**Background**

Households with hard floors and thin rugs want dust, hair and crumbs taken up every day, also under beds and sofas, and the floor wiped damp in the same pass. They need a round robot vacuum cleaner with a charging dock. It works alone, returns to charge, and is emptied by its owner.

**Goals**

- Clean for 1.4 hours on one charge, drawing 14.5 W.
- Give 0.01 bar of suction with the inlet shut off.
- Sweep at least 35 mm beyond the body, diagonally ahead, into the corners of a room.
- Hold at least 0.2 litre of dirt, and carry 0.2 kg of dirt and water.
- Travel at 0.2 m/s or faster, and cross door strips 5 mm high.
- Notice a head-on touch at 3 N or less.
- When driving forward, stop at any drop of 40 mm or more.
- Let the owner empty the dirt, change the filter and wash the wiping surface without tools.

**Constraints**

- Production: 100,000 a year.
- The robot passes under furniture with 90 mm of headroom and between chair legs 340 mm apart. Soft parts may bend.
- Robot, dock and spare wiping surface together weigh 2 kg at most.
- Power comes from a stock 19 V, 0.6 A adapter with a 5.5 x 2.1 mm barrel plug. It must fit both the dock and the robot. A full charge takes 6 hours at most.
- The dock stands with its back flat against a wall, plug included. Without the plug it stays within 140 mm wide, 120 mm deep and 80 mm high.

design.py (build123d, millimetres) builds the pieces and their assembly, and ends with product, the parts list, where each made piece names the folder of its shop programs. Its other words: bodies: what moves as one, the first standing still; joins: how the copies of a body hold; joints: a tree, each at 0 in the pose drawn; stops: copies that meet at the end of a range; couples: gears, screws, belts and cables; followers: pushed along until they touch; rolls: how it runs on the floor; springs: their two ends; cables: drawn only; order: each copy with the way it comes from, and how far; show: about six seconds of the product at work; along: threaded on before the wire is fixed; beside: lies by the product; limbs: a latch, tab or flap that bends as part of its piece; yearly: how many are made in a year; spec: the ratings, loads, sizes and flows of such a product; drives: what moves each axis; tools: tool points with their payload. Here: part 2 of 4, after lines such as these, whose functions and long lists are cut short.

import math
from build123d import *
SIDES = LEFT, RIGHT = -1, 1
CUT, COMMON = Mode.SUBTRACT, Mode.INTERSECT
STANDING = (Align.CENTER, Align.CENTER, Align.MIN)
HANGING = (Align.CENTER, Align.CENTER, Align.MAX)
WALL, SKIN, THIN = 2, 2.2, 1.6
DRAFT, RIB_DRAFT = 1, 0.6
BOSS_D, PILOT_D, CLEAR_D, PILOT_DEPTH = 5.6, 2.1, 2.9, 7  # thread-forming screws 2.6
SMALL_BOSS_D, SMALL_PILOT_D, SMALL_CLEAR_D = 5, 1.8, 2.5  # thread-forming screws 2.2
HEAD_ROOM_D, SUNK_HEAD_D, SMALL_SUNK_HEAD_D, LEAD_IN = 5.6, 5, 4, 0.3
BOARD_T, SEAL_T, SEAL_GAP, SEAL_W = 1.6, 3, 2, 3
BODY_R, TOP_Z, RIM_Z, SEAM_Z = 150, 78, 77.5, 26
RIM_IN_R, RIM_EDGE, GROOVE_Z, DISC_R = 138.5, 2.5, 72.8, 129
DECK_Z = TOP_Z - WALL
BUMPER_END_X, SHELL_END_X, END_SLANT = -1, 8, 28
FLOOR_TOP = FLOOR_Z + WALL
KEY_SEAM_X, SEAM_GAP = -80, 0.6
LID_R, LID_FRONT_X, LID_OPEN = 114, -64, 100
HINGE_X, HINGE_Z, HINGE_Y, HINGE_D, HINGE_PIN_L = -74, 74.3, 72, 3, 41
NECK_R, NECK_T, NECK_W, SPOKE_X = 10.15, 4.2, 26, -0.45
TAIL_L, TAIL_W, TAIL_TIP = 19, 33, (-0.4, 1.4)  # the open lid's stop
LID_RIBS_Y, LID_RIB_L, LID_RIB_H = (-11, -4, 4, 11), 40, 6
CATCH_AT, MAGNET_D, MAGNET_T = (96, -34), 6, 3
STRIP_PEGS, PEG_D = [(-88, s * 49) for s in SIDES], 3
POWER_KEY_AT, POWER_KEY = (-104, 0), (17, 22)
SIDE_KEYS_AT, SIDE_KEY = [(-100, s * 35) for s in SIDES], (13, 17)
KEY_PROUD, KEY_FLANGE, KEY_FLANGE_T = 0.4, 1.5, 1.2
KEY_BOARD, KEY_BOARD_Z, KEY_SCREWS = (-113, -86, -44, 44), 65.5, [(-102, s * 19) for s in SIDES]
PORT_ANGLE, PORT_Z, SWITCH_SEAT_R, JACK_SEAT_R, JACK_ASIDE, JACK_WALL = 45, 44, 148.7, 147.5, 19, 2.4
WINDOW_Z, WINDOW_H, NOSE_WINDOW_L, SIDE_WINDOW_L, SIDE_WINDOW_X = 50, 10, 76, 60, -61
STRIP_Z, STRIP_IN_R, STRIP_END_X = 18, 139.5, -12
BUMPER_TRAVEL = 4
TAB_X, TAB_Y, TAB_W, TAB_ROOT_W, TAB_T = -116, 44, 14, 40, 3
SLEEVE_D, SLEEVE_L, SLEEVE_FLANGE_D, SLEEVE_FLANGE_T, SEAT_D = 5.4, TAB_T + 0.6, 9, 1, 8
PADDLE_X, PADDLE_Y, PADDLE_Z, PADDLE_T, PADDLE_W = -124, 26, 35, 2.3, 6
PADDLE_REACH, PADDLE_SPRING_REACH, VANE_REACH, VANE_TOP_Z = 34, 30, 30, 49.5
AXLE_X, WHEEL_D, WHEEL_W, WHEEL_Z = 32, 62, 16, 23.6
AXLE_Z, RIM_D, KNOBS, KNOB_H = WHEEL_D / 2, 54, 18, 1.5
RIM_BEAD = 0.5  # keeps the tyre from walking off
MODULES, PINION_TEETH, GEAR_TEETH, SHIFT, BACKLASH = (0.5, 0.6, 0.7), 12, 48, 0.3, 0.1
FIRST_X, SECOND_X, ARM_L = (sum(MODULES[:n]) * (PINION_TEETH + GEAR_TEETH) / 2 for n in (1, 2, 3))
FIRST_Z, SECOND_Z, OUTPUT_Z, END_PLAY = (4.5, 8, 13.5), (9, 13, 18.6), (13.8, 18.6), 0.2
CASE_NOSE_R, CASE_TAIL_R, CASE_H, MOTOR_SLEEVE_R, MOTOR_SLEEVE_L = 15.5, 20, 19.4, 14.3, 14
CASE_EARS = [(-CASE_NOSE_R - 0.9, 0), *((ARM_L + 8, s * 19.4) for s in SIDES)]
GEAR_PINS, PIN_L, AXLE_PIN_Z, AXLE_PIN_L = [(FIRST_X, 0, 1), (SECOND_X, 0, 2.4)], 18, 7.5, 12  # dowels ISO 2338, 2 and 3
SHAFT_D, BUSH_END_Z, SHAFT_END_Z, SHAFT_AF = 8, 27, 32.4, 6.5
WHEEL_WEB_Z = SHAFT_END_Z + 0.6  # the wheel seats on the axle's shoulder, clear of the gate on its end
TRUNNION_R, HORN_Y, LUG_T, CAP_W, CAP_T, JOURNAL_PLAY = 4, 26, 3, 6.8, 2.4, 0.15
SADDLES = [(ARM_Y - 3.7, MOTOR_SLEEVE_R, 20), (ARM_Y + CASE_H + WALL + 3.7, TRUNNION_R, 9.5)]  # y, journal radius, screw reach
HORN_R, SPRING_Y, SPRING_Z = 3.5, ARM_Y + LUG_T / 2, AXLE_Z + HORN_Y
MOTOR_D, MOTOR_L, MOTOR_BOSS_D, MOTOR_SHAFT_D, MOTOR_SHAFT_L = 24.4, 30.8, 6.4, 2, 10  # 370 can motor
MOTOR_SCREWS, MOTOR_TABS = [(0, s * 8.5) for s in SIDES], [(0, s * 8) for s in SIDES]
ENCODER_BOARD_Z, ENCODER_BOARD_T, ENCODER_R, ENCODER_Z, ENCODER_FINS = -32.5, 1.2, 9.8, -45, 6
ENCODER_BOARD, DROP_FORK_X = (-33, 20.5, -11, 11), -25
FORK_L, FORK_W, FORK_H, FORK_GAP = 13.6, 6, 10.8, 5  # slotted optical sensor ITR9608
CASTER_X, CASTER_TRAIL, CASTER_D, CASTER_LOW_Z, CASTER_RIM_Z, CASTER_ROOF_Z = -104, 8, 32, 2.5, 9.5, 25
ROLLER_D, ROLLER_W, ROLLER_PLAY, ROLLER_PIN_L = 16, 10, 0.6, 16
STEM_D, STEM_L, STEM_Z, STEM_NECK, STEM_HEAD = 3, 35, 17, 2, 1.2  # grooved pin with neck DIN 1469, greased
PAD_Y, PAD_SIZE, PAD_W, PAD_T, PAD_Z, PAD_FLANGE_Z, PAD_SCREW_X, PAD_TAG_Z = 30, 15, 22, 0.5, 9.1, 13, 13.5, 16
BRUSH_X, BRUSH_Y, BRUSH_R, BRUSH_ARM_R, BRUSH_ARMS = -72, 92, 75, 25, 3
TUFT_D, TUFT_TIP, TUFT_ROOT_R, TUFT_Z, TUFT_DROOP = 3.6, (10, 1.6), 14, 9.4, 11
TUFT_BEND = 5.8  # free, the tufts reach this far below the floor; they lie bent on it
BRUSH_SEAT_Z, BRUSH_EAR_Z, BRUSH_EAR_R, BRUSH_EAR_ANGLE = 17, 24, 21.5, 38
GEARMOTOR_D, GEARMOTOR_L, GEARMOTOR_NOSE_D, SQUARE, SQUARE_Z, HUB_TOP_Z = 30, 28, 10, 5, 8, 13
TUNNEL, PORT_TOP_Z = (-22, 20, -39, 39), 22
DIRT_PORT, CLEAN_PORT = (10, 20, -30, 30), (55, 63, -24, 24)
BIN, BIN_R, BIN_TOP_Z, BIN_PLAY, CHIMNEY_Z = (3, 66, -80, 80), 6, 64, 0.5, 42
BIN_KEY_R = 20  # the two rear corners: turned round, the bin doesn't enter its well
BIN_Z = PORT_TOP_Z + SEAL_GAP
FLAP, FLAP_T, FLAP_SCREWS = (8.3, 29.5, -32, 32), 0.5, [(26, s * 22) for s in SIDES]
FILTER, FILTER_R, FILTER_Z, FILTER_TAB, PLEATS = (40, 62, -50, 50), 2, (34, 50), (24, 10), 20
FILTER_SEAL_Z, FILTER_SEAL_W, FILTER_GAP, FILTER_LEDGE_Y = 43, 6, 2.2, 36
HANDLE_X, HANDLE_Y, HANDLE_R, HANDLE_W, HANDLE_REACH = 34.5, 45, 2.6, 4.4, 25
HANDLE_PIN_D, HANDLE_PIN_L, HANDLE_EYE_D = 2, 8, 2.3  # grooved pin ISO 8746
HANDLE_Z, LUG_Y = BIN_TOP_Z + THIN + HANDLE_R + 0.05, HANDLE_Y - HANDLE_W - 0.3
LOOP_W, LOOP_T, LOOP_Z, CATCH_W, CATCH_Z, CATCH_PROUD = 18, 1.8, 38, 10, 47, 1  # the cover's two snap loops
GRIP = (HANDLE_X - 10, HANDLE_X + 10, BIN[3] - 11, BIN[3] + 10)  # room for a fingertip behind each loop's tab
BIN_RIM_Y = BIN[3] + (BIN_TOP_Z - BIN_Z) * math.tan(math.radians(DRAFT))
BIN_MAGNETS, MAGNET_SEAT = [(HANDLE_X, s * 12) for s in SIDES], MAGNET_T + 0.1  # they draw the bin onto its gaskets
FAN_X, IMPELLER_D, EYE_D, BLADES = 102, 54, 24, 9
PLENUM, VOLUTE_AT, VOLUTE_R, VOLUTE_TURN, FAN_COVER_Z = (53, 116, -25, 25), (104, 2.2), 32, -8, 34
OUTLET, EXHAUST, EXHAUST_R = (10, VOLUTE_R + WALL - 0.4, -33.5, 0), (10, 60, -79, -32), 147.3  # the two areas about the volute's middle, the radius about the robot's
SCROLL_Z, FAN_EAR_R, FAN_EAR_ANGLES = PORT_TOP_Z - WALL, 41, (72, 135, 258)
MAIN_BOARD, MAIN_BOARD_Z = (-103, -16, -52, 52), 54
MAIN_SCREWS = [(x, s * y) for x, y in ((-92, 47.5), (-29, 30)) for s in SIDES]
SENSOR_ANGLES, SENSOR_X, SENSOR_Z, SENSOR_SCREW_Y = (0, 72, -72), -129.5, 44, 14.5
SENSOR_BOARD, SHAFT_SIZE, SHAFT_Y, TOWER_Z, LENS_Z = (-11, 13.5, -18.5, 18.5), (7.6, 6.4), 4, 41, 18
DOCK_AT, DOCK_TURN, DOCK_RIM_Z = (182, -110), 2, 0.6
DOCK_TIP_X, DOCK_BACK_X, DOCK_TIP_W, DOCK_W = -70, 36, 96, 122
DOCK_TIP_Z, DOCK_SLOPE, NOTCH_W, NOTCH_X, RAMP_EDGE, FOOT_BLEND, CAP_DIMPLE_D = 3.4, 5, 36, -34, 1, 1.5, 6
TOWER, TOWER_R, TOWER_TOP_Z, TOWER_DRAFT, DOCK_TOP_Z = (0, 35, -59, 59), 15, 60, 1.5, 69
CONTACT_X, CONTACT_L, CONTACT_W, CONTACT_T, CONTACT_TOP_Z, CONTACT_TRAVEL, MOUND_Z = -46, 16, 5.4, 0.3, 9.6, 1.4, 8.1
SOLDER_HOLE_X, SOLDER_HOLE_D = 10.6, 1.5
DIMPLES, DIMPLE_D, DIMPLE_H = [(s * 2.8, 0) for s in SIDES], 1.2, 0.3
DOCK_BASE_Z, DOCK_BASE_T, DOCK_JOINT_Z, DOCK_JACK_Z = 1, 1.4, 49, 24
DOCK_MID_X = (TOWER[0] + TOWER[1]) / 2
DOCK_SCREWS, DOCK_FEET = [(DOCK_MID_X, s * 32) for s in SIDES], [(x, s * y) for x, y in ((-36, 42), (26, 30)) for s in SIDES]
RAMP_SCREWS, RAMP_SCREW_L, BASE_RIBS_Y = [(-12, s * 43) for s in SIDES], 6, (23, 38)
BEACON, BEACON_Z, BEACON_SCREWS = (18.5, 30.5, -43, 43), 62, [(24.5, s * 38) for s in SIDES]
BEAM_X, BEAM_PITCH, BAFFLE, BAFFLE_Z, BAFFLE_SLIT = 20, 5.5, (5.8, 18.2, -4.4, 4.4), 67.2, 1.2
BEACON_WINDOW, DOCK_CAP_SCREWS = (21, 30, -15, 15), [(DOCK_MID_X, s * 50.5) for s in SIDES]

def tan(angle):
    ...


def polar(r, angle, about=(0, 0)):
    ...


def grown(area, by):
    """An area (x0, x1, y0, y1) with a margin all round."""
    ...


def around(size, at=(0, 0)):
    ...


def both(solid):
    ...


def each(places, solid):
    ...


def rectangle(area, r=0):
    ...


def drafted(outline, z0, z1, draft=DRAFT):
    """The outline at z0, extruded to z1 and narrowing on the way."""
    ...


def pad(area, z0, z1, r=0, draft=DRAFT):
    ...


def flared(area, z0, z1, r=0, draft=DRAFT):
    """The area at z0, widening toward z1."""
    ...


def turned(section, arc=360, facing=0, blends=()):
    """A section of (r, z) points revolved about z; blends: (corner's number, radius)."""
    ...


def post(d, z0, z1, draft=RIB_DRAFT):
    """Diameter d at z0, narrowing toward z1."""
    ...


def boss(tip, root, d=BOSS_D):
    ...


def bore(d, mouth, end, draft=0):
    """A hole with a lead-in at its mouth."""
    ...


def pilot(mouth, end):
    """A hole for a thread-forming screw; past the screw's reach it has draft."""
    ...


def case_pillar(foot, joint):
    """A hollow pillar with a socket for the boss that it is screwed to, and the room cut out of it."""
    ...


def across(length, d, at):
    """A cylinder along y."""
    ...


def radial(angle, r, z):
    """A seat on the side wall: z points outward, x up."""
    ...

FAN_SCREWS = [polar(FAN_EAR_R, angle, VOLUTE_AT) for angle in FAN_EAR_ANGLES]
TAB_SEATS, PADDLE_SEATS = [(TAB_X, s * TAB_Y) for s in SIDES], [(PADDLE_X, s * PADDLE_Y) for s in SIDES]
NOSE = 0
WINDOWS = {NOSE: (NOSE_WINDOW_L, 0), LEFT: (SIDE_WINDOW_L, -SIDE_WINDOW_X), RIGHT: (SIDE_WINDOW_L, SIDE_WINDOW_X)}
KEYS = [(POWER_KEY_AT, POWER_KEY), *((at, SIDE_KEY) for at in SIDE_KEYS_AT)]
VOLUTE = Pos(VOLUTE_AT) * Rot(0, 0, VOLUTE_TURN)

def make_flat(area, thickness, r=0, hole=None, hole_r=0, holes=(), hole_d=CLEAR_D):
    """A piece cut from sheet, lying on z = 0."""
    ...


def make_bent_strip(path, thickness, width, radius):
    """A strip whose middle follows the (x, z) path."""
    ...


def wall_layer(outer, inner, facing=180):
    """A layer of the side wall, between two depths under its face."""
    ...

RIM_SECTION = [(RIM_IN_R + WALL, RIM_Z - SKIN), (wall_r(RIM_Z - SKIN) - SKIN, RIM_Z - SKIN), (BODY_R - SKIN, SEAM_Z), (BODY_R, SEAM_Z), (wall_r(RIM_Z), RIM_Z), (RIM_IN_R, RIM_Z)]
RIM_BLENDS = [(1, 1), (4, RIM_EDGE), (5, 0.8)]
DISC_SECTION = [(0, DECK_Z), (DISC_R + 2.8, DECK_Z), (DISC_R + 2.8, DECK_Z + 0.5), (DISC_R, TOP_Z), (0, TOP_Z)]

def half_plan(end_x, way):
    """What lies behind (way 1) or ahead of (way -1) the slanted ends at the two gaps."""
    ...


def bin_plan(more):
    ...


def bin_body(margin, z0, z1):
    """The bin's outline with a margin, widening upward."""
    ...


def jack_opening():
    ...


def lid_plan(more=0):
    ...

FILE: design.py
def make_key_strip():
    with BuildPart() as strip:
        add(turned(DISC_SECTION))
        split(bisect_by=Plane.YZ.offset(KEY_SEAM_X - SEAM_GAP / 2), keep=Keep.BOTTOM)
        add([pad(grown(around(size, at), 0.25), TOP_Z, DECK_Z, 2.25) for at, size in KEYS], mode=CUT)
        with Locations(*STRIP_PEGS):
            add(post(PEG_D, DECK_Z, DECK_Z - 3, DRAFT))
    return strip.part


def make_key(size):
    """A touch key: its flange is bonded under the strip, and a spring carries the touch to the board."""
    with BuildPart() as key:
        add(pad(grown(around(size), KEY_FLANGE), 0, -KEY_FLANGE_T, 3))
        add(pad(around(size), 0, WALL + KEY_PROUD, 2))
        chamfer(key.edges().group_by(Axis.Z)[-1], 0.3)
    return key.part


def make_power_key():
    return make_key(POWER_KEY)


def make_side_key():
    return make_key(SIDE_KEY)


def neck_sides(width=NECK_W):
    """The drafted flanks of a hinge arm."""
    return pad(around((50, width), (HINGE_X, HINGE_Y)), DECK_Z + 1, HINGE_Z - 20, draft=RIB_DRAFT)


NECK_PLANE = Plane((HINGE_X, HINGE_Y, HINGE_Z), x_dir=(1, 0, 0), z_dir=(0, -1, 0))


def make_lid():
    under, outer, back = DECK_Z - HINGE_Z, NECK_R + NECK_T, SPOKE_X - NECK_T
    tail_z = TAIL_TIP[0] - TAIL_L * tan(LID_OPEN - 90)
    with BuildPart() as tail:  # its underside stands upright when the lid is open
        with BuildSketch(NECK_PLANE):
            Polygon((-TAIL_L, TAIL_TIP[0]), (SPOKE_X, tail_z), (HINGE_D / 2, -0.5), (0, TAIL_TIP[1]), (-TAIL_L, TAIL_TIP[1]), align=None)
            Circle(under - 0.1)
        extrude(amount=TAIL_W, both=True)
        add(neck_sides(TAIL_W), mode=COMMON)
        add(across(HINGE_PIN_L, HINGE_D, (HINGE_X, HINGE_Y, HINGE_Z)))
        add(pad((HINGE_X + SPOKE_X, HINGE_X + HINGE_D, HINGE_Y - NECK_W / 2 - 0.2, HINGE_Y + NECK_W / 2 + 0.2), DECK_Z, HINGE_Z + tail_z - 1, draft=RIB_DRAFT), mode=CUT)
    with BuildPart() as rib:
        with BuildSketch(NECK_PLANE):
            Polygon((NECK_R + 1, under - LID_RIB_H), (outer, under - LID_RIB_H), (outer + LID_RIB_L, under - 0.3), (outer + LID_RIB_L, under + 0.5), (NECK_R + 1, under + 0.5), align=None)
        extrude(amount=WALL, both=True)
        add(pad(around((200, 1.4), (HINGE_X, HINGE_Y)), DECK_Z + 1, DECK_Z - LID_RIB_H, draft=RIB_DRAFT), mode=COMMON)
    with BuildPart() as neck:  # a swan neck: it swings round the edge of the deck panel
        with BuildSketch(NECK_PLANE):
            Circle(outer)
            Circle(NECK_R, mode=CUT)
            Polygon((outer - 1, -1), (outer - 0.1, -1), (outer + 0.3, under + 0.5), (outer - 1, under + 0.5), align=None)
            Polygon((back - 1, -NECK_R - 1), (SPOKE_X + 0.15, -NECK_R - 1), (SPOKE_X, 0), (back - 1, 0), align=None)
            Polygon((back, 0), (back + 0.5, -2 * outer), (2 * outer, -2 * outer), (2 * outer, under + 0.5), (0, under + 0.5), align=None, mode=COMMON)
        extrude(amount=NECK_W, both=True)
        add(neck_sides(), mode=COMMON)
        add([tail.part, *each([(0, y) for y in LID_RIBS_Y], rib.part)])
    with BuildPart() as lid:
        add(drafted(lid_plan(), DECK_Z, TOP_Z, 0))
        chamfer(lid.edges().group_by(Axis.Z)[-1], 0.3)
        add(both(neck.part))
        with Locations(CATCH_AT):
            add(post(MAGNET_D + 2.8, DECK_Z, DECK_Z - MAGNET_T, DRAFT))
            add(bore(MAGNET_D + 0.1, DECK_Z - MAGNET_T, DECK_Z), mode=CUT)
    return lid.part


# ---------------------------------------------------------------- bumper
def window_slot(side, more=0, near=BODY_R - 50, far=BODY_R + 5):
    """A window's outline, extruded straight ahead or straight to its side."""
    length, middle = WINDOWS[side]
    with BuildPart() as slot:
        with BuildSketch(Plane.YZ.offset(-near)):
            with Locations((middle, WINDOW_Z)):
                SlotOverall(length + 2 * more, WINDOW_H + 2 * more)
        extrude(amount=near - far)
    return slot.part.rotate(Axis.Z, -90 * side)


def make_bumper():
    rib_y, rib_low = PADDLE_Y + PADDLE_REACH, SEAM_Z + 4
    rib_x = PADDLE_X - PADDLE_W / 2 - (PADDLE_Z + PADDLE_T - rib_low) * tan(RIB_DRAFT)
    with BuildPart() as ribs:  # they push the paddles
        add(both(flared((-BODY_R, rib_x, rib_y - 0.5, rib_y + 0.5), rib_low, RIM_Z - 1, draft=RIB_DRAFT)))
        add(wall_layer(1, 20), mode=COMMON)
    with BuildPart() as bumper:
        add(turned([*RIM_SECTION, (RIM_IN_R - 0.2, GROOVE_Z - 2.8), (RIM_IN_R + 1.6, GROOVE_Z - 2.8)], 200, 180, RIM_BLENDS))
        add(half_plan(BUMPER_END_X, -1), mode=COMMON)
        add(ribs.part)
        add([window_slot(side) for side in WINDOWS], mode=CUT)
    return bumper.part


def make_window(side):
    with BuildPart() as flange:
        add(wall_layer(SKIN, SKIN + 1.2))
        add(window_slot(side, 2), mode=COMMON)
    with BuildPart() as window:
        add(wall_layer(0, SKIN + 0.5))
        add(window_slot(side, -0.1), mode=COMMON)
        add(flange.part)
    return window.part


def make_nose_window():
    return make_window(NOSE)


def make_left_window():
    return make_window(LEFT)


def make_right_window():
    return make_window(RIGHT)


STRIP_END = Plane((STRIP_END_X, 0, STRIP_Z), z_dir=(-1, 0, 0.8))


def make_bumper_strip():
    tongue_r, top = BODY_R - SKIN - 0.1, STRIP_Z + WALL
    with BuildPart() as strip:
        add(turned([(STRIP_IN_R, STRIP_Z), (BODY_R - 3, STRIP_Z), (BODY_R - 0.8, STRIP_Z + 3.5), (BODY_R - 0.4, SEAM_Z), (tongue_r, SEAM_Z), (tongue_r - LEAD_IN, SEAM_Z + 2.5),
                    (tongue_r - 1.6, SEAM_Z + 2.5), (tongue_r - 1.8, top + 1), (tongue_r - 2.5, top), (STRIP_IN_R, top)], 177, 180, [(1, 2), (2, 3)]))
        split(bisect_by=STRIP_END)
        with BuildSketch(Plane.XY.offset(STRIP_Z)):  # slotted tabs with flared roots
            with Locations(*TAB_SEATS):
                Circle(TAB_W / 2)
                Polygon((0, TAB_W / 2), (-12, TAB_W / 2), (-30, TAB_ROOT_W / 2), (-30, -TAB_ROOT_W / 2), (-12, -TAB_W / 2), (0, -TAB_W / 2), align=None)
                with Locations((-BUMPER_TRAVEL / 2, 0)):
                    SlotOverall(SLEEVE_D + BUMPER_TRAVEL + 0.04, SLEEVE_D + 2 * JOURNAL_PLAY, mode=CUT)
            Circle(BODY_R - 3.5, mode=COMMON)
        extrude(amount=TAB_T)
    return strip.part


def make_sleeve():
    top = SLEEVE_L + SLEEVE_FLANGE_T
    with BuildPart() as sleeve:
        add(turned([(CLEAR_D / 2, 0), (SLEEVE_D / 2 - LEAD_IN, 0), (SLEEVE_D / 2, LEAD_IN), (SLEEVE_D / 2, SLEEVE_L), (SLEEVE_FLANGE_D / 2, SLEEVE_L), (SLEEVE_FLANGE_D / 2, top), (CLEAR_D / 2, top)]))
    return sleeve.part


def make_right_paddle():
    with BuildPart() as paddle:
        with BuildSketch():
            Circle(SLEEVE_D / 2 + WALL)
            add(rectangle((-PADDLE_W / 2, PADDLE_W / 2, 0, PADDLE_REACH + 3), 1))
            add(rectangle((0, VANE_REACH + 2, -3.4, 1.6), 1))
        extrude(amount=PADDLE_T)
        add(post(SLEEVE_D + 2 * THIN, PADDLE_T, SLEEVE_L - 2 * JOURNAL_PLAY))
        add(bore(SLEEVE_D + 2 * JOURNAL_PLAY, 0, SLEEVE_L), mode=CUT)
        add(pad((VANE_REACH - 0.9, VANE_REACH + 0.9, -3, 1.3), PADDLE_T, VANE_TOP_Z - PADDLE_Z))  # shades the optical fork at rest
        with Locations(Plane((PADDLE_W / 2, PADDLE_SPRING_REACH, PADDLE_T / 2), z_dir=(1, 0, 0))):
            add(turned([(0, -WALL), (2.8, -WALL), (2.8, 0), (1.9, 0), (1.6, 3), (0, 3)]))  # seat and peg of the spring
    return paddle.part


def make_left_paddle():
    with BuildPart() as paddle:
        add(mirror(make_right_paddle(), Plane.XZ, mode=Mode.PRIVATE))
    return paddle.part


# ---------------------------------------------------------------- wheel modules
def gear_outline(module, teeth):
    """Involute teeth of 20 degrees. A pinion has a tooth on +x, a wheel a gap."""
    shift, phase = (SHIFT, 0) if teeth == PINION_TEETH else (-SHIFT, 180 / teeth)
    pitch_r = module * teeth / 2
    base_r, tip_r, root_r = pitch_r * math.cos(math.radians(20)), pitch_r + module * (0.9 + shift), pitch_r - module * (1.25 - shift)

    def flank(r, side, middle):
        pressure = math.acos(min(base_r / r, 1))
        half = (module * (math.pi / 2 + 2 * shift * tan(20)) - BACKLASH / 2) / (2 * pitch_r) + tan(20) - math.radians(20) - math.tan(pressure) + pressure
        return polar(r, middle + side * math.degrees(half))

    edges = []
    for k in range(teeth):
        middle = phase + 360 * k / teeth
        up, down = ([flank(r, side, middle) for r in (root_r, (root_r + tip_r) / 2, tip_r)] for side in SIDES)
        edges += [Edge.make_three_point_arc(*up), Edge.make_line(up[2], down[2]), Edge.make_three_point_arc(*down[::-1]),
                  Edge.make_line(down[0], flank(root_r, -1, middle + 360 / teeth))]
    return Face(Wire(edges))


def gear_disc(module, z0, z1, hub_r):
    """A wheel with its web cored out from below."""
    rim_r, web = module * GEAR_TEETH / 2 - 3 * module - 0.5, z1 - WALL
    with BuildPart() as disc:
        add(drafted(gear_outline(module, GEAR_TEETH), z0, z1, 0))
        add(turned([(hub_r, z0), (rim_r, z0), (rim_r - 0.2, web), (hub_r + 0.2, web)]), mode=CUT)
    return disc.part


def make_motor_pinion():
    with BuildPart() as pinion:
        add(drafted(gear_outline(MODULES[0], PINION_TEETH), FIRST_Z[0] - 1, FIRST_Z[1] + 1, 0))
        add(bore(MOTOR_SHAFT_D - 0.06, FIRST_Z[0] - 1, FIRST_Z[1] + 1), mode=CUT)
    return pinion.part


def make_cluster(stage, levels):
    low, step, high = levels
    with BuildPart() as cluster:
        add(gear_disc(MODULES[stage], low, step, 2.8))
        add(drafted(gear_outline(MODULES[stage + 1], PINION_TEETH), step, high, 0))
        add(bore(2.15, low, high), mode=CUT)
    return cluster.part


def make_first_gear():
    return make_cluster(0, FIRST_Z)


def make_second_gear():
    return make_cluster(1, SECOND_Z)


def hexagon(across_flats):
    with BuildSketch() as outline:
        RegularPolygon(across_flats / 2, 6, major_radius=False)
    return outline.sketch


def make_output_gear():
    with BuildPart() as gear:
        add(gear_disc(MODULES[2], *OUTPUT_Z, 3.6))
        add(post(SHAFT_D, OUTPUT_Z[1], BUSH_END_Z + END_PLAY))
        add(drafted(hexagon(SHAFT_AF), BUSH_END_Z + END_PLAY, SHAFT_END_Z, RIB_DRAFT))
        add([bore(3.15, OUTPUT_Z[0], AXLE_PIN_Z + AXLE_PIN_L + 1), pilot(SHAFT_END_Z, OUTPUT_Z[1])], mode=CUT)
    return gear.part


def case_plan(inset=0):
    lean = math.degrees(math.asin((CASE_TAIL_R - CASE_NOSE_R) / ARM_L))
    nose, tail = ([polar(r - inset, a, (x, 0)) for a in (90 + lean, far, -90 - lean)] for r, x, far in ((CASE_NOSE_R, 0, 180), (CASE_TAIL_R, ARM_L, 0)))
    with BuildSketch() as plan:
        with BuildLine():
            ThreePointArc(*nose)
            Line(nose[2], tail[2])
            ThreePointArc(*tail[::-1])
            Line(tail[0], nose[0])
        make_face()
    return plan.sketch


def motor_seat(z0, z1):
    """Holes for a 370 motor's boss and its two M2 screws."""
    return [bore(MOTOR_BOSS_D + 0.1, z0, z1), *(Pos(at) * post(2.2, z0, z1, 0) for at in MOTOR_SCREWS)]


def make_left_gear_case():
    toe_y = FLOOR_TOP - AXLE_Z
    with BuildPart() as case:
        add(drafted(case_plan(), 0, CASE_H, RIB_DRAFT))
        with Locations(*CASE_EARS):
            add(boss(CASE_H, 0, SMALL_BOSS_D))
        with BuildSketch():
            with Locations((0, HORN_Y)):  # horn for the spring
                Circle(HORN_R)
            Polygon((-9, 10), (7, 10), (HORN_R - 0.1, HORN_Y), (0.1 - HORN_R, HORN_Y), align=None)
            with Locations((0, HORN_Y)):
                Circle(1.4, mode=CUT)
            Polygon((-14.5, -2), (-18, toe_y), (-13, toe_y), (-5, -13), align=None)  # toe: stands on the chassis under the robot's weight
        extrude(amount=LUG_T)
        add(drafted(case_plan(THIN), CASE_H, WALL, RIB_DRAFT), mode=CUT)
        add(post(2 * MOTOR_SLEEVE_R, 0, -MOTOR_SLEEVE_L))
        add(boss(0, -MOTOR_SLEEVE_L, MOTOR_D + 0.2), mode=CUT)
        for (x, y, pin_z), top, d in zip([*GEAR_PINS, (ARM_L, 0, AXLE_PIN_Z)], (FIRST_Z[0], SECOND_Z[0], OUTPUT_Z[0]), (2, 2, 3)):
            with Locations((x, y)):
                add(post(d + 3.4, top - END_PLAY, 1, -DRAFT))
                add(bore(d - 0.06, top - END_PLAY, pin_z), mode=CUT)
        add([*motor_seat(0, WALL), Pos(ARM_L, 0) * boss(AXLE_PIN_Z - THIN, 0, 3)], mode=CUT)
        with Locations(*CASE_EARS):
            add([bore(SMALL_PILOT_D, CASE_H, CASE_H - 6, RIB_DRAFT), boss(CASE_H - 6 - THIN, 0, 2.4)], mode=CUT)
    return case.part


def make_right_gear_case():
    with BuildPart() as case:
        add(mirror(make_left_gear_case(), Plane.XZ, mode=Mode.PRIVATE))
    return case.part


def make_gear_cover():
    top = CASE_H + WALL
    with BuildPart() as cover:
        with BuildSketch(Plane.XY.offset(CASE_H)):
            add(case_plan(0.2))
            with Locations(*CASE_EARS):
                Circle(SMALL_BOSS_D / 2)
                Circle(SMALL_CLEAR_D / 2, mode=CUT)
        extrude(amount=WALL)
        add(drafted(case_plan(THIN + 0.1), CASE_H, CASE_H - 0.7, 10))  # lapped joint
        add(drafted(case_plan(THIN + 1.3), CASE_H - 0.7, CASE_H, 10), mode=CUT)
        add(post(2 * TRUNNION_R, top, top + CAP_W + 0.8))
        add(post(2 * (TRUNNION_R - THIN), CASE_H, top + CAP_W - 0.8), mode=CUT)
        for (x, y, pin_z), gear_top in zip(GEAR_PINS, (FIRST_Z[2], SECOND_Z[2])):
            with Locations((x, y)):
                add(boss(gear_top + END_PLAY, CASE_H, 5))
                add(bore(2.05, gear_top + END_PLAY, pin_z + PIN_L + 0.1), mode=CUT)
        with Locations((ARM_L, 0)):
            add([boss(BUSH_END_Z, top, SHAFT_D + 2 * WALL), post(SHAFT_D + 2 * WALL, CASE_H, OUTPUT_Z[1] + END_PLAY)])
            add(post(SHAFT_D + 0.2, OUTPUT_Z[1], BUSH_END_Z), mode=CUT)
    return cover.part


def make_wheel():
    outer, web, flange_r = WHEEL_Z + WHEEL_W, WHEEL_WEB_Z, RIM_D / 2
    with BuildPart() as wheel:
        add(turned([(0, web), (flange_r - THIN - 0.3, web), (flange_r - THIN, WHEEL_Z), (flange_r - 0.1, WHEEL_Z), (flange_r, web), (flange_r + RIM_BEAD, web + 0.4),
                    (flange_r + RIM_BEAD, web + 1.6), (flange_r, web + 2), (flange_r - 0.1, outer),
                    (flange_r - THIN, outer), (flange_r - THIN - 0.3, web + WALL), (0, web + WALL)]))
        add(turned([(7, WHEEL_Z), (8.2, WHEEL_Z), (8.4, web + 1), (6.8, web + 1)]))  # skirt against hair
        add(boss(BUSH_END_Z + END_PLAY, web + 1, SHAFT_AF + 4))
        add(drafted(hexagon(SHAFT_AF + 0.1), BUSH_END_Z + END_PLAY, web, RIB_DRAFT), mode=CUT)
        with PolarLocations(0, 6):
            add(pad((6, flange_r - 1, -0.7, 0.7), web + WALL, outer - 1.5))
        add(post(CLEAR_D, web, web + WALL, 0), mode=CUT)
    return wheel.part


def make_tyre():
    middle, tread_r = WHEEL_Z + WHEEL_W / 2, WHEEL_D / 2 - KNOB_H
    with BuildPart() as tyre:
        for row, end in enumerate((WHEEL_Z, WHEEL_Z + WHEEL_W)):  # two staggered rows of knobs
            with BuildSketch(Plane.XY.offset(middle)):
                with PolarLocations(tread_r, KNOBS, 270 + 180 * row / KNOBS):
                    Rectangle(4 * KNOB_H, 6)
                Circle(WHEEL_D / 2, mode=COMMON)
                Circle(tread_r)
                Circle(RIM_D / 2 - 0.7, mode=CUT)  # stretched onto the wheel
            extrude(amount=end - middle)
    return tyre.part


def make_pivot_cap(journal_r, reach):
    inner, span = journal_r + JOURNAL_PLAY, reach + CAP_W / 2
    with BuildPart() as cap:
        with BuildSketch(Plane.XZ):
            Circle(inner + CAP_T)
            Rectangle(2 * span, 2 * CAP_T)
            Circle(inner, mode=CUT)
        extrude(amount=CAP_W, both=True)
        add(pad(around((2 * span, CAP_W)), 0, inner + CAP_T + 1, 2), mode=COMMON)
        with Locations((-reach, 0), (reach, 0)):
            add(post(CLEAR_D, 0, CAP_T, 0), mode=CUT)
    return cap.part


def make_inner_cap():
    return make_pivot_cap(*SADDLES[0][1:])


def make_outer_cap():
    return make_pivot_cap(*SADDLES[1][1:])


def make_encoder_cap():
    with BuildPart() as cap:
        add(post(2 * ENCODER_R + 1.6, ENCODER_Z, ENCODER_Z - 1.2))
        with PolarLocations(ENCODER_R, ENCODER_FINS):
            add(pad(around((1.1, 4.6)), ENCODER_Z, ENCODER_Z + 6, draft=RIB_DRAFT))
        add(post(4.6, ENCODER_Z, ENCODER_Z + 5))
        add(bore(MOTOR_SHAFT_D - 0.06, ENCODER_Z + 5, ENCODER_Z - 1.2), mode=CUT)
    return cap.part


# ---------------------------------------------------------------- caster and brushes
def caster_cup():
    return turned([(0, CASTER_ROOF_Z - 1), (CASTER_D / 2 - 0.3, CASTER_ROOF_Z - 1), (CASTER_D / 2, CASTER_RIM_Z), (0, CASTER_RIM_Z)], blends=[(1, 2.5)])


def make_caster_carrier():
    """It pulls out of its socket by hand. The roller's pin lies below the cup, between two cheeks that slope up ahead of it."""
    roof, inside = CASTER_ROOF_Z - 1 - WALL, ROLLER_W / 2 + ROLLER_PLAY
    with BuildPart() as cheek:
        with BuildSketch(Plane.XZ):
            Polygon((-CASTER_D / 2, CASTER_RIM_Z + 0.5), (CASTER_TRAIL - 4, CASTER_LOW_Z), (CASTER_D / 2, CASTER_LOW_Z), (CASTER_D / 2, roof + 1), (-CASTER_D / 2, roof + 1), align=None)
        extrude(amount=CASTER_D, both=True)
        add(flared((-CASTER_D, CASTER_D, inside, inside + WALL), CASTER_LOW_Z, roof + 1, draft=RIB_DRAFT), mode=COMMON)
        add(post(CASTER_D - WALL, roof + 0.5, CASTER_LOW_Z, DRAFT), mode=COMMON)
    with BuildPart() as carrier:
        add(caster_cup())
        add([post(CASTER_D - 2 * THIN, CASTER_RIM_Z, roof, DRAFT), pad((0, CASTER_D, -inside - 1, inside + 1), CASTER_RIM_Z, ROLLER_D - 1)], mode=CUT)
        add([*both(cheek.part), boss(STEM_Z - 1.4, roof + 1, STEM_D + 2 * THIN), post(STEM_D + 2.4, roof + 1, CASTER_ROOF_Z)])
        add([bore(STEM_D - 0.06, CASTER_ROOF_Z, STEM_Z), across(CASTER_D, 1.94, (CASTER_TRAIL, 0, ROLLER_D / 2))], mode=CUT)
    return carrier.part


def make_caster_roller():
    r, half = ROLLER_D / 2, ROLLER_W / 2
    with BuildPart() as roller:
        with BuildSketch(Plane.XZ):
            with BuildLine():
                ThreePointArc((r - 1.5, -half), (r, 0), (r - 1.5, half))
                Polyline((r - 1.5, half), (1.1, half), (1.1, -half), (r - 1.5, -half))
            make_face()
            Polygon((2.9, 1), (r - 3, 1), (r - 2.8, half), (2.7, half), align=None, mode=CUT)
            Polygon((2.7, -half), (r - 2.8, -half), (r - 3, -1), (2.9, -1), align=None, mode=CUT)
        revolve(axis=Axis.Z)
    return roller.part


def tuft_seats():
    """z runs out along each arm of a side brush."""
    return [Rot(0, 0, 360 * k / BRUSH_ARMS) * Pos(0, 0, TUFT_Z) * Rot(0, 90 + TUFT_DROOP, 0) for k in range(BRUSH_ARMS)]


def make_brush_hub():
    seat_z = SQUARE_Z - WALL
    with BuildPart() as hub:
        add(turned([(0, 3.8), (9, 3.8), (11, 6.6), (11, 7.6), (10, 11), (5.2, 11), (5, HUB_TOP_Z), (0, HUB_TOP_Z)]))
        with Locations(*tuft_seats()):
            add(post(TUFT_D + 2.2, 8, BRUSH_ARM_R, 0))
            add(post(TUFT_D, TUFT_ROOT_R, BRUSH_ARM_R, 0), mode=CUT)
        add(turned([(5.3, seat_z), (7.9, seat_z), (8.2, 11), (5.2, 11)]), mode=CUT)  # cored from above
        add(flared(around((SQUARE + 0.05, SQUARE + 0.05)), SQUARE_Z, HUB_TOP_Z, draft=RIB_DRAFT), mode=CUT)
        add([boss(seat_z, 3, HEAD_ROOM_D), post(CLEAR_D, seat_z, SQUARE_Z, 0)], mode=CUT)
    return hub.part


def make_tuft(bend=TUFT_BEND):
    """It fans out toward its tip, and bends like a beam under the floor's push."""
    with BuildPart() as tuft:
        for part in (0, 0.25, 0.5, 0.75, 1):
            with BuildSketch(Plane.XY.offset(BRUSH_ARM_R + part * (BRUSH_R - BRUSH_ARM_R))):
                with Locations((-bend * part ** 2 * (3 - part) / 2, 0)):
                    Ellipse(*((TUFT_D + part * (size - TUFT_D)) / 2 for size in TUFT_TIP[::-1])) if part else Circle(TUFT_D / 2)
        loft()
        add(post(TUFT_D, TUFT_ROOT_R, BRUSH_ARM_R, 0))
    return tuft.part


FELT_D, FELT_HOLE_D = 16, 6.2


def make_felt_washer():
    with BuildPart() as washer:
        with BuildSketch():
            Circle(FELT_D / 2)
            Circle(FELT_HOLE_D / 2, mode=CUT)
        extrude(amount=BRUSH_SEAT_Z - WALL - HUB_TOP_Z)
    return washer.part


# ---------------------------------------------------------------- bin and fan
def bin_catch():
    """A barb under the rim, with a ramp on top for the cover's loop."""
    out, ramp_z = BIN_RIM_Y + CATCH_PROUD, BIN_TOP_Z - 2.5
    with BuildPart() as catch:
        with BuildSketch(Plane.YZ.offset(HANDLE_X)):
            Polygon((BIN[3], CATCH_Z), (out - 0.1, CATCH_Z), (out, ramp_z), (BIN_RIM_Y, BIN_TOP_Z), (BIN[3], BIN_TOP_Z), align=None)
        extrude(amount=CATCH_W, both=True)
        add(pad(around((CATCH_W, 10), (HANDLE_X, BIN_RIM_Y)), BIN_TOP_Z, CATCH_Z), mode=COMMON)
    return catch.part

def loop_window():
    return pad(around((CATCH_W + 0.6, 2 * LOOP_T + 0.2), (HANDLE_X, BIN_RIM_Y + LOOP_T)), CATCH_Z - 0.15, BIN_TOP_Z, draft=0)


def bin_grips(more=0):
    return both(pad(grown(GRIP, more), BIN_Z, CATCH_Z - THIN + more, 5 + more))


def make_bin():
    floor, seat, seat_r = BIN_Z + 1, grown(FILTER, FILTER_GAP), FILTER_R + FILTER_GAP
    with BuildPart() as room:
        add(bin_body(-THIN, BIN_Z + THIN, BIN_TOP_Z))
        add(bin_grips(THIN), mode=CUT)
    with BuildPart() as bin_:
        add(bin_body(0, BIN_Z, BIN_TOP_Z))
        add([room.part, *bin_grips()], mode=CUT)
        add(pad(grown(DIRT_PORT, 1.5), floor, CHIMNEY_Z, 4.5, RIB_DRAFT))  # the dirt falls over this chimney
        # The clean chamber: the filter plugs its mouth, and stands on four ribs
        add(flared((seat[0] - 1.3, BIN[1] - 0.8, seat[2] - 1.3, seat[3] + 1.3), FILTER_Z[1], floor, 0.5, RIB_DRAFT))
        add([pad(seat, FILTER_Z[1], BIN_Z + THIN, seat_r, RIB_DRAFT), pad(grown(seat, 0.5), FILTER_Z[1], FILTER_Z[1] - 1, seat_r + 0.5, 30)], mode=CUT)
        for x0, x1 in ((seat[0] - 0.5, FILTER[0] + 2.5), (FILTER[1] - 2.5, seat[1] + 0.5)):
            add(both(flared((x0, x1, FILTER_LEDGE_Y - 0.5, FILTER_LEDGE_Y + 0.5), FILTER_Z[0], floor, draft=RIB_DRAFT)))
        with Locations(*FLAP_SCREWS):
            add(boss(CHIMNEY_Z, floor, SMALL_BOSS_D - 0.4))
            add([bore(SMALL_PILOT_D, CHIMNEY_Z, CHIMNEY_Z - PILOT_DEPTH, RIB_DRAFT), boss(CHIMNEY_Z - PILOT_DEPTH - THIN, BIN_Z, 2.4)], mode=CUT)
        with Locations(*BIN_MAGNETS):
            add(boss(BIN_Z + MAGNET_SEAT + THIN, floor, MAGNET_D + 2 * THIN))
            add(boss(BIN_Z + MAGNET_SEAT, BIN_Z, MAGNET_D + 0.1), mode=CUT)
        add(both(bin_catch()))
        add([pad(DIRT_PORT, BIN_Z, CHIMNEY_Z, 3, RIB_DRAFT), pad(CLEAN_PORT, BIN_Z, BIN_Z + THIN, 3)], mode=CUT)
    return bin_.part


def make_bin_cover():
    top, low = BIN_TOP_Z + THIN, BIN_TOP_Z - 3
    with BuildPart() as cover:
        add(bin_body(-THIN - 0.15, low, BIN_TOP_Z))  # lapped joint; suction draws the cover onto the rim
        add(drafted(bin_plan(-THIN - 0.7), low, BIN_TOP_Z), mode=CUT)
        add(bin_body(0, BIN_TOP_Z, top))
        add([pad((x, x + THIN, BIN[2] + r, BIN[3] - r), top, top + 6) for x, r in ((BIN[0], BIN_R), (BIN[1] - THIN, BIN_KEY_R))])  # ribs carry the handle's pull to the loops
        loop = (HANDLE_X - LOOP_W / 2, HANDLE_X + LOOP_W / 2, BIN_RIM_Y + 0.1, BIN_RIM_Y + 0.1 + LOOP_T)
        add([*both(pad(loop, top, LOOP_Z, draft=RIB_DRAFT)), *both(pad((*loop[:2], BIN[3], loop[3]), top, BIN_TOP_Z, draft=RIB_DRAFT))])
        add(both(loop_window()), mode=CUT)
        with BuildPart(mode=Mode.PRIVATE) as lug:
            with BuildSketch(Plane((HANDLE_X, LUG_Y, HANDLE_Z), x_dir=(1, 0, 0), z_dir=(0, -1, 0))):
                Circle(HANDLE_R)
                Polygon((-HANDLE_R - 1, -HANDLE_R - 1), (HANDLE_R + 1, -HANDLE_R - 1), (HANDLE_R - 0.1, 0.6), (0.1 - HANDLE_R, 0.6), align=None)
                Circle(HANDLE_PIN_D / 2, mode=CUT)
            extrude(amount=HANDLE_W, both=True)
            add(pad(around((20, HANDLE_W), (HANDLE_X, LUG_Y)), BIN_TOP_Z, top + 10), mode=COMMON)
        add(both(lug.part))
    return cover.part


def make_bin_handle():
    outside = (-20, HANDLE_REACH, -HANDLE_Y - HANDLE_W / 2, HANDLE_Y + HANDLE_W / 2)
    with BuildPart() as handle:
        add([pad(outside, 0, way * HANDLE_R, 12) for way in SIDES])
        add(pad(grown(outside, -HANDLE_W), -HANDLE_R, HANDLE_R, 12 - HANDLE_W, 0), mode=CUT)
        split(bisect_by=Plane.YZ)
        add(both(across(HANDLE_W - 0.2, 2 * HANDLE_R - 0.1, (0, HANDLE_Y, 0))))
        add(across(3 * HANDLE_Y, HANDLE_EYE_D, (0, 0, 0)), mode=CUT)
    return handle.part


def make_bin_flap():
    return make_flat(FLAP, FLAP_T, 3, holes=FLAP_SCREWS, hole_d=SMALL_CLEAR_D)


FAN_PORT = grown(PLENUM, -0.5)


def make_gasket(port):
    """Soft foam, squeezed by a third at about 5 kPa."""
    return make_flat(grown(port, SEAL_W), SEAL_T, 3 + SEAL_W, port, 3)


def make_dirt_gasket():
    return make_gasket(DIRT_PORT)


def make_clean_gasket():
    return make_gasket(CLEAN_PORT)


def make_fan_gasket():
    return make_gasket(FAN_PORT)


def make_filter_seal():
    """A foam collar round the filter's frame. Squeezed by a good quarter, it seals and grips with about 4 N."""
    return make_flat(grown(FILTER, SEAL_T), FILTER_SEAL_W, FILTER_R + SEAL_T, FILTER, FILTER_R)


def volute_plan(inset=0):
    """The scroll's round and its tangent outlet, which blows into the duct over the left vents."""
    with BuildSketch() as plan:
        Circle(VOLUTE_R + WALL - inset)
        add(rectangle((OUTLET[0] + inset, OUTLET[1] - inset, OUTLET[2] - inset, OUTLET[3])))
    return VOLUTE * plan.sketch


def fan_ears(z0, z1):
    """Ears for the three screws, each tied to the volute by a web."""
    ears = [Pos(at) * post(BOSS_D + 0.8, z0, z1) for at in FAN_SCREWS]
    return ears + [Pos(VOLUTE_AT) * Rot(0, 0, angle) * pad((VOLUTE_R + 0.5, FAN_EAR_R, -0.9, 0.9), z0, z1, draft=RIB_DRAFT) for angle in FAN_EAR_ANGLES]


def make_fan_scroll():
    with BuildPart() as scroll:
        add([drafted(volute_plan(), SCROLL_Z, FAN_COVER_Z), pad(grown(PLENUM, SEAL_W), SCROLL_Z, PORT_TOP_Z, 5), *fan_ears(SCROLL_Z, FAN_COVER_Z)])
        add(drafted(volute_plan(WALL), FAN_COVER_Z, PORT_TOP_Z), mode=CUT)
        add(pad(CLEAN_PORT, SCROLL_Z, PORT_TOP_Z, 3), mode=CUT)
        with Locations((FAN_X, 0)):
            add(post(EYE_D + 2, SCROLL_Z, PORT_TOP_Z, 25), mode=CUT)
        with Locations(*FAN_SCREWS):
            add(boss(SCROLL_Z, FAN_COVER_Z, CLEAR_D), mode=CUT)
    return scroll.part


def make_fan_cover():
    top = FAN_COVER_Z + WALL
    with BuildPart() as cover:
        with BuildSketch(Plane.XY.offset(FAN_COVER_Z)):
            add([volute_plan(), VOLUTE * rectangle(EXHAUST, 2)])
            Circle(EXHAUST_R, mode=COMMON)
            with Locations(VOLUTE_AT):
                for angle in FAN_EAR_ANGLES:
                    with Locations(polar(FAN_EAR_R - 6, angle)):
                        SlotCenterToCenter(12, BOSS_D + 1.4, rotation=angle)
            with Locations(*FAN_SCREWS):
                Circle(CLEAR_D / 2, mode=CUT)
        extrude(amount=WALL)
        with Locations((FAN_X, 0)):
            add(post(MOTOR_D + 2 * WALL, top, top + 6))
            add([boss(top, top + 6, MOTOR_D + 0.3), *motor_seat(top, FAN_COVER_Z)], mode=CUT)
    return cover.part


def blade_section(thickness, z):
    """Curved backward: the impeller turns clockwise, seen from above."""
    r = IMPELLER_D / 2
    spine = Edge.make_three_point_arc(polar(EYE_D / 2, 0), polar(r - 7, 27), polar(r - 0.7, 48))
    back, front = ([spine @ t + (spine % t).cross(Vector(0, 0, way * thickness / 2)) for t in (0, 0.5, 1)] for way in SIDES)
    with BuildSketch(Plane.XY.offset(z)) as section:
        with BuildLine():
            ThreePointArc(*back)
            Line(back[2], front[2])
            ThreePointArc(*front[::-1])
            Line(front[0], back[0])
        make_face()
    return section.sketch


def make_impeller():
    low, disc, top, r = PORT_TOP_Z + 0.7, FAN_COVER_Z - 3.6, FAN_COVER_Z - 2.2, IMPELLER_D / 2
    with BuildPart() as blade:
        loft([blade_section(1.35, disc + 0.5), blade_section(1.1, low)])
    with BuildPart() as impeller:
        add(turned([(0, top), (r, top), (r, disc), (4, disc), (2.6, disc - 1.4), (2.3, disc - 5), (0, disc - 5)]))
        with PolarLocations(0, BLADES):
            add(blade.part)
        add(bore(MOTOR_SHAFT_D - 0.06, top, disc - 5), mode=CUT)
    return impeller.part


# ---------------------------------------------------------------- boards
def make_main_board():
    return make_flat(MAIN_BOARD, BOARD_T, 3, holes=MAIN_SCREWS)


def make_key_board():
    return make_flat(KEY_BOARD, BOARD_T, 3, holes=KEY_SCREWS)


def make_sensor_board():
    return make_flat(SENSOR_BOARD, BOARD_T, 2, holes=[(0, s * SENSOR_SCREW_Y) for s in SIDES])


ENCODER_HOLE_D, MOTOR_TAB_HOLE_D = 3.6, 2.2


def make_encoder_board():
    with BuildPart() as board:
        add(make_flat(ENCODER_BOARD, ENCODER_BOARD_T, 3, holes=MOTOR_TABS, hole_d=MOTOR_TAB_HOLE_D))
        Cylinder(ENCODER_HOLE_D / 2, 3 * ENCODER_BOARD_T, mode=CUT)
    return board.part


def make_beacon_board():
    return make_flat(BEACON, BOARD_T, 3, holes=BEACON_SCREWS)


BATTERY_FOAM = around((14, 60))


def make_battery_foam():
    return make_flat(BATTERY_FOAM, SEAL_T, 2)


# ---------------------------------------------------------------- dock
def ramp_plan(inset=0):
    half, notch, tip, back = DOCK_W / 2 - inset, NOTCH_W / 2 + inset, DOCK_TIP_X + inset, DOCK_BACK_X - inset
    nose = DOCK_TIP_W / 2 - inset
    with BuildSketch() as plan:
        Polygon((tip, -nose), (TOWER[0], -half), (back, -half), (back, half), (TOWER[0], half), (tip, nose), align=None)
        with Locations((NOTCH_X - 50, 0)):
            SlotCenterToCenter(100, 2 * notch, mode=CUT)
        for x, y, r in ((tip, nose, 29), (tip, notch, 5), (back, half, TOWER_R + 1.5), (TOWER[0], half, 60)):
            fillet([plan.vertices().sort_by_distance((x, s * y, 0))[0] for s in SIDES], r - inset)
    return plan.sketch


def ramp_z(x):
    return DOCK_TIP_Z + (x - DOCK_TIP_X) * tan(DOCK_SLOPE)


def ramp_slope(depth=0):
    return Plane((DOCK_TIP_X, 0, DOCK_TIP_Z - depth), z_dir=(-tan(DOCK_SLOPE), 0, 1))


def dock_form(inset=0):
    """Ramp, contact mounds and tower as one solid; with an inset, the room inside."""
    foot_z = ramp_z(TOWER[0])
    with BuildPart() as form:
        add(drafted(ramp_plan(inset), DOCK_RIM_Z, 20, TOWER_DRAFT))
        split(bisect_by=ramp_slope(inset), keep=Keep.BOTTOM)
        if not inset:
            fillet(form.faces().sort_by(SortBy.AREA)[-2:].sort_by(Axis.Z)[-1].edges(), RAMP_EDGE)
        add(both(pad(grown((CONTACT_X - 18, -10, PAD_Y - 7, PAD_Y + 7), -inset), DOCK_BASE_Z + 1, MOUND_Z - inset, 6.5 - inset, 12)))
        add(pad(grown(TOWER, -inset), DOCK_RIM_Z, TOWER_TOP_Z - inset, TOWER_R - inset, TOWER_DRAFT))
        add(pad(grown((TOWER[0] - 4, TOWER[1] - 5, TOWER[2] - 0.5, TOWER[3] + 0.5), -inset), foot_z - 2 - inset, foot_z + 13 - inset, TOWER_R - inset, 18))  # flared foot
        if not inset:
            fillet(form.edges().sort_by_distance((TOWER[0] - 4, 0, foot_z))[0], FOOT_BLEND)
    return form.part


# The socket lies in the tower's far end, so that the dock stands against a wall with its plug in
DOCK_JACK_Y = TOWER[3] - (DOCK_JACK_Z - DOCK_RIM_Z) * tan(TOWER_DRAFT) - 0.4
DOCK_JACK_SEAT = Pos(DOCK_MID_X, 0) * radial(90, DOCK_JACK_Y, DOCK_JACK_Z).location
TOWER_TOP = grown(TOWER, -(TOWER_TOP_Z - DOCK_RIM_Z) * tan(TOWER_DRAFT))


def make_dock_body():
    roof, base_top = TOWER_TOP_Z - THIN, DOCK_BASE_Z + DOCK_BASE_T
    with BuildPart() as nut_land:  # a flat for the socket's nut
        add(flared((*TOWER[:2], DOCK_JACK_Y - JACK_WALL + 0.1, TOWER[3]), DOCK_JACK_Z - 8, roof + 0.5, draft=RIB_DRAFT))
        add(dock_form(THIN / 2), mode=COMMON)
    with BuildPart() as dock:
        add(dock_form())
        add(dock_form(THIN), mode=CUT)
        add(nut_land.part)
        add(pad(grown(TOWER_TOP, -THIN + 0.3), TOWER_TOP_Z, TOWER_TOP_Z + 1.2, TOWER_R - 3, 10))  # spigot for the cap
        add(pad(grown(TOWER_TOP, -THIN - 1.1), TOWER_TOP_Z + 1.2, TOWER_TOP_Z, TOWER_R - 4.4, 10), mode=CUT)
        with Locations(*DOCK_SCREWS):
            add(boss(DOCK_JOINT_Z, roof + 1))
            add(pilot(DOCK_JOINT_Z, roof), mode=CUT)
        for x, y in RAMP_SCREWS:
            add(Pos(x, y) * boss(base_top, ramp_z(x) - 1, SMALL_BOSS_D))
            add(Pos(x, y) * bore(SMALL_PILOT_D, base_top, ramp_z(x) - 0.9), mode=CUT)
        # Two slits narrow the middle beam to 6 degrees each way; the box round them keeps each outer beam on its own side
        add(pad(BAFFLE, roof + 1, BAFFLE_Z, draft=RIB_DRAFT))
        add([flared(area, TOWER_TOP_Z, BAFFLE_Z, draft=RIB_DRAFT) for area in (grown(BAFFLE, -1.3), (BAFFLE[0] - 0.5, BAFFLE[1] + 0.5, -BAFFLE_SLIT / 2, BAFFLE_SLIT / 2))], mode=CUT)
        with Locations(*BEACON_SCREWS):
            add([boss(BEACON_Z, roof + 1), boss(BEACON_Z - PILOT_DEPTH - 1.4, roof + 1)])
            add(pilot(BEACON_Z, BEACON_Z - PILOT_DEPTH), mode=CUT)
        add([pad(BEACON_WINDOW, TOWER_TOP_Z, roof, 1), *each(DOCK_CAP_SCREWS, post(CLEAR_D, roof, TOWER_TOP_Z, 0))], mode=CUT)
        add(both(pad(grown(around((CONTACT_L, CONTACT_W), (CONTACT_X, PAD_Y)), 0.25), MOUND_Z, MOUND_Z - THIN, 0.3)), mode=CUT)
        add(DOCK_JACK_SEAT * jack_opening(), mode=CUT)
    return dock.part


def make_dock_cap():
    with BuildPart() as cap:
        for inset, mode in ((-0.3, Mode.ADD), (THIN - 0.4, CUT)):
            with BuildPart(mode=mode) as form:
                add(pad(grown(TOWER_TOP, -inset), TOWER_TOP_Z, DOCK_TOP_Z - inset - 0.3, TOWER_R - 1.6 - inset, TOWER_DRAFT))
                chamfer(form.edges().group_by(Axis.Z)[-1], 3.5 - 0.6 * inset)
        with Locations((DOCK_MID_X, 0)):
            add(post(CAP_DIMPLE_D, DOCK_TOP_Z, DOCK_TOP_Z - 0.3, 60), mode=CUT)
        with Locations(*DOCK_CAP_SCREWS):
            add(boss(TOWER_TOP_Z, DOCK_TOP_Z - 1))
            add(bore(PILOT_D + 0.05, TOWER_TOP_Z, TOWER_TOP_Z + PILOT_DEPTH, RIB_DRAFT), mode=CUT)
    return cap.part


def make_dock_base():
    top = DOCK_BASE_Z + DOCK_BASE_T
    pillar, screw_well = case_pillar(top - 0.5, DOCK_JOINT_Z)
    with BuildPart() as base:
        with BuildSketch(Plane.XY.offset(DOCK_BASE_Z)):
            add(ramp_plan(THIN + 0.3))
            split(bisect_by=Plane.YZ.offset(CONTACT_X - 15))
        extrude(amount=DOCK_BASE_T)
        # Ribs follow the ramp's underside, and carry the springs' push back to the screws
        add([rib for y in BASE_RIBS_Y for rib in both(pad((CONTACT_X - 4, TOWER[0] + 6, y - 0.6, y + 0.6), top - 0.5, ramp_z(TOWER[0]), draft=RIB_DRAFT))])
        split(bisect_by=ramp_slope(THIN + 0.15), keep=Keep.BOTTOM)
        with Locations(*RAMP_SCREWS):
            add([post(SMALL_CLEAR_D, DOCK_BASE_Z, top, 0), post(SMALL_SUNK_HEAD_D, DOCK_BASE_Z, DOCK_BASE_Z + 1, 45)], mode=CUT)
        with Locations(*DOCK_SCREWS):
            add(pillar)
            add(screw_well, mode=CUT)
        with Locations(*[(CONTACT_X, s * PAD_Y) for s in SIDES]):  # pegs guide the springs and stop the contacts
            add(post(3.2, top, CONTACT_TOP_Z - CONTACT_T - CONTACT_TRAVEL, 2))
    return base.part


CONTACT_PATH = [(way * x, z) for way in SIDES for x, z in [(CONTACT_L / 2 + 4.5, MOUND_Z - THIN - CONTACT_T / 2), ((CONTACT_L - CONTACT_T) / 2, MOUND_Z - THIN - CONTACT_T / 2),
                                                           ((CONTACT_L - CONTACT_T) / 2, CONTACT_TOP_Z - CONTACT_T / 2)][::-way]]


def make_dock_contact():
    dimple = post(DIMPLE_D + 2 * DIMPLE_H, CONTACT_TOP_Z, CONTACT_TOP_Z + DIMPLE_H, 45)
    with BuildPart() as contact:
        add(make_bent_strip(CONTACT_PATH, CONTACT_T, CONTACT_W, CONTACT_T))
        add(each(DIMPLES, dimple))
        add([*each(at_z(DIMPLES, -CONTACT_T), dimple), Pos(SOLDER_HOLE_X, 0) * post(SOLDER_HOLE_D, 0, MOUND_Z, 0)], mode=CUT)
    return contact.part


# ---------------------------------------------------------------- springs
def make_spring(spring):  # its envelope, without turns or hooks
    with BuildPart() as coil:
        with BuildSketch():
            Circle(spring["outer"] / 2)
            Circle(spring["outer"] / 2 - spring["wire"], mode=CUT)
        extrude(amount=spring["fitted_length"])
    return coil.part


# ---------------------------------------------------------------- bought parts
def make_screw(d, length, head_d, head_h, point):
    with BuildPart() as screw:
        add(turned([(0, -length), (d / 2 - min(point, 0.4 * d), -length), (d / 2, point - length), (d / 2, 0), (head_d / 2, 0), (head_d / 2, head_h / 2), (head_d / 3, head_h), (0, head_h)]))
        with BuildSketch(Plane.XY.offset(head_h)):
            Rectangle(d, d / 5)
            Rectangle(d / 5, d)
        extrude(amount=-head_h / 2, mode=CUT)
    return screw.part


def make_tapping_screw(d, length):
    return make_screw(d, length, 1.9 * d, 0.83 * d, 0.8 * d)


def make_sunk_screw(d, length, head_d):
    with BuildPart() as screw:
        add(turned([(0, -length), (0.1 * d, -length), (d / 2, 0.8 * d - length), (d / 2, (d - head_d) / 2), (head_d / 2, 0), (0, 0)]))
        with BuildSketch():
            Rectangle(d, d / 5)
            Rectangle(d / 5, d)
        extrude(amount=-0.8, mode=CUT)
    return screw.part


def knurl(d, z0, z1):
    """Straight ridges that stand 0.04 proud of a pin or shaft."""
    with BuildPart() as ridges:
        with BuildSketch(Plane.XY.offset(z0)):
            Circle(d / 2 - 0.05)
            with PolarLocations(d / 2 - 0.11, 8):
                Circle(0.15)
        extrude(amount=z1 - z0)
    return ridges.part


def make_roller_pin():
    with BuildPart() as pin:
        add([make_round(2, ROLLER_PIN_L), knurl(2, (ROLLER_PIN_L + ROLLER_W) / 2 + 0.5, ROLLER_PIN_L - 1)])
    return pin.part


def make_caster_stem():
    neck = STEM_L - STEM_HEAD - STEM_NECK
    with BuildPart() as stem:
        add([make_round(STEM_D, STEM_L), knurl(STEM_D, 0.5, CASTER_ROOF_Z - STEM_Z - 1)])
        add(turned([(STEM_D / 4, neck), (STEM_D, neck), (STEM_D, neck + STEM_NECK), (STEM_D / 4, neck + STEM_NECK)]), mode=CUT)
    return stem.part


def make_round(d, length):
    with BuildPart() as part:
        Cylinder(d / 2, length, align=STANDING)
        chamfer(part.edges().filter_by(GeomType.CIRCLE), 0.2)
    return part.part


def make_grooved_pin():
    r = HANDLE_PIN_D / 2
    with BuildPart() as pin:
        with BuildSketch():
            Circle(r)
            for side in SIDES:  # a ridge stands on each side of a groove
                with PolarLocations(r - 0.07, 3, 17 * side):
                    Circle(0.14)
            with PolarLocations(r, 3):
                Rectangle(0.4, 0.4, rotation=45, mode=CUT)
        extrude(amount=-HANDLE_PIN_L)
        add(turned([(0, 0), (1.75, 0), (1.6, 0.6), (0.9, 1.2), (0, 1.2)]))
    return pin.part


def make_can_motor():
    with BuildPart() as motor:
        add(turned([(0, 1.7), (MOTOR_BOSS_D / 2, 1.7), (MOTOR_BOSS_D / 2, 0), (MOTOR_D / 2, 0), (MOTOR_D / 2, -MOTOR_L), (MOTOR_BOSS_D / 2, -MOTOR_L),
                    (MOTOR_BOSS_D / 2, ENCODER_BOARD_Z), (0, ENCODER_BOARD_Z)], blends=[(3, 0.9)]))
        Cylinder(MOTOR_SHAFT_D / 2 + 0.02, 4 * MOTOR_L, mode=CUT)
        with Locations(*[(x, y, -MOTOR_L) for x, y in MOTOR_TABS]):
            Box(1.8, 0.4, 3.6, align=HANGING)
        with Locations(*MOTOR_SCREWS):
            Cylinder(1, 6, mode=CUT)
    return motor.part


def make_motor_shaft(tail_z):
    with BuildPart() as shaft:
        with Locations((0, 0, tail_z)):
            add(make_round(MOTOR_SHAFT_D, MOTOR_SHAFT_L - tail_z))
        add(knurl(MOTOR_SHAFT_D, MOTOR_SHAFT_L - 5.5, MOTOR_SHAFT_L - 1))
        if tail_z < ENCODER_Z:
            add(knurl(MOTOR_SHAFT_D, tail_z + 1, tail_z + 5))
    return shaft.part


def make_gearmotor():
    """Upright, with its ears along x and its leads on top."""
    top = BRUSH_SEAT_Z + GEARMOTOR_L
    with BuildPart() as case:
        add(turned([(3.05, BRUSH_SEAT_Z - WALL), (GEARMOTOR_NOSE_D / 2, BRUSH_SEAT_Z - WALL), (GEARMOTOR_NOSE_D / 2, BRUSH_SEAT_Z), (GEARMOTOR_D / 2, BRUSH_SEAT_Z), (GEARMOTOR_D / 2, top - 12),
                    (MOTOR_D / 2, top - 12), (MOTOR_D / 2, top), (3, top), (3, top + 1), (0, top + 1), (0, BRUSH_EAR_Z), (3.05, BRUSH_EAR_Z)]))
        with BuildSketch(Plane.XY.offset(BRUSH_EAR_Z)):
            SlotCenterToCenter(2 * BRUSH_EAR_R, 7)
            with Locations((-BRUSH_EAR_R, 0), (BRUSH_EAR_R, 0)):
                Circle(CLEAR_D / 2, mode=CUT)
        extrude(amount=WALL)
        with Locations(*[(x, y, top) for x, y in MOTOR_TABS]):
            Box(1.8, 0.4, 3, align=STANDING)
    return case.part


def make_gearmotor_output():
    with BuildPart() as output:
        add([pad(around((SQUARE, SQUARE)), SQUARE_Z, HUB_TOP_Z, 0.8, 0), post(6, HUB_TOP_Z, BRUSH_EAR_Z - 0.05, 0)])
        add(post(PILOT_D, SQUARE_Z, SQUARE_Z + PILOT_DEPTH + 1, 0), mode=CUT)
    return output.part


def make_optical_fork():
    with BuildPart() as fork:
        Box(FORK_L, FORK_W, FORK_H, align=STANDING)
        with Locations((0, 0, 2.5)):
            Box(FORK_GAP, FORK_W, FORK_H, align=STANDING, mode=CUT)
    return fork.part
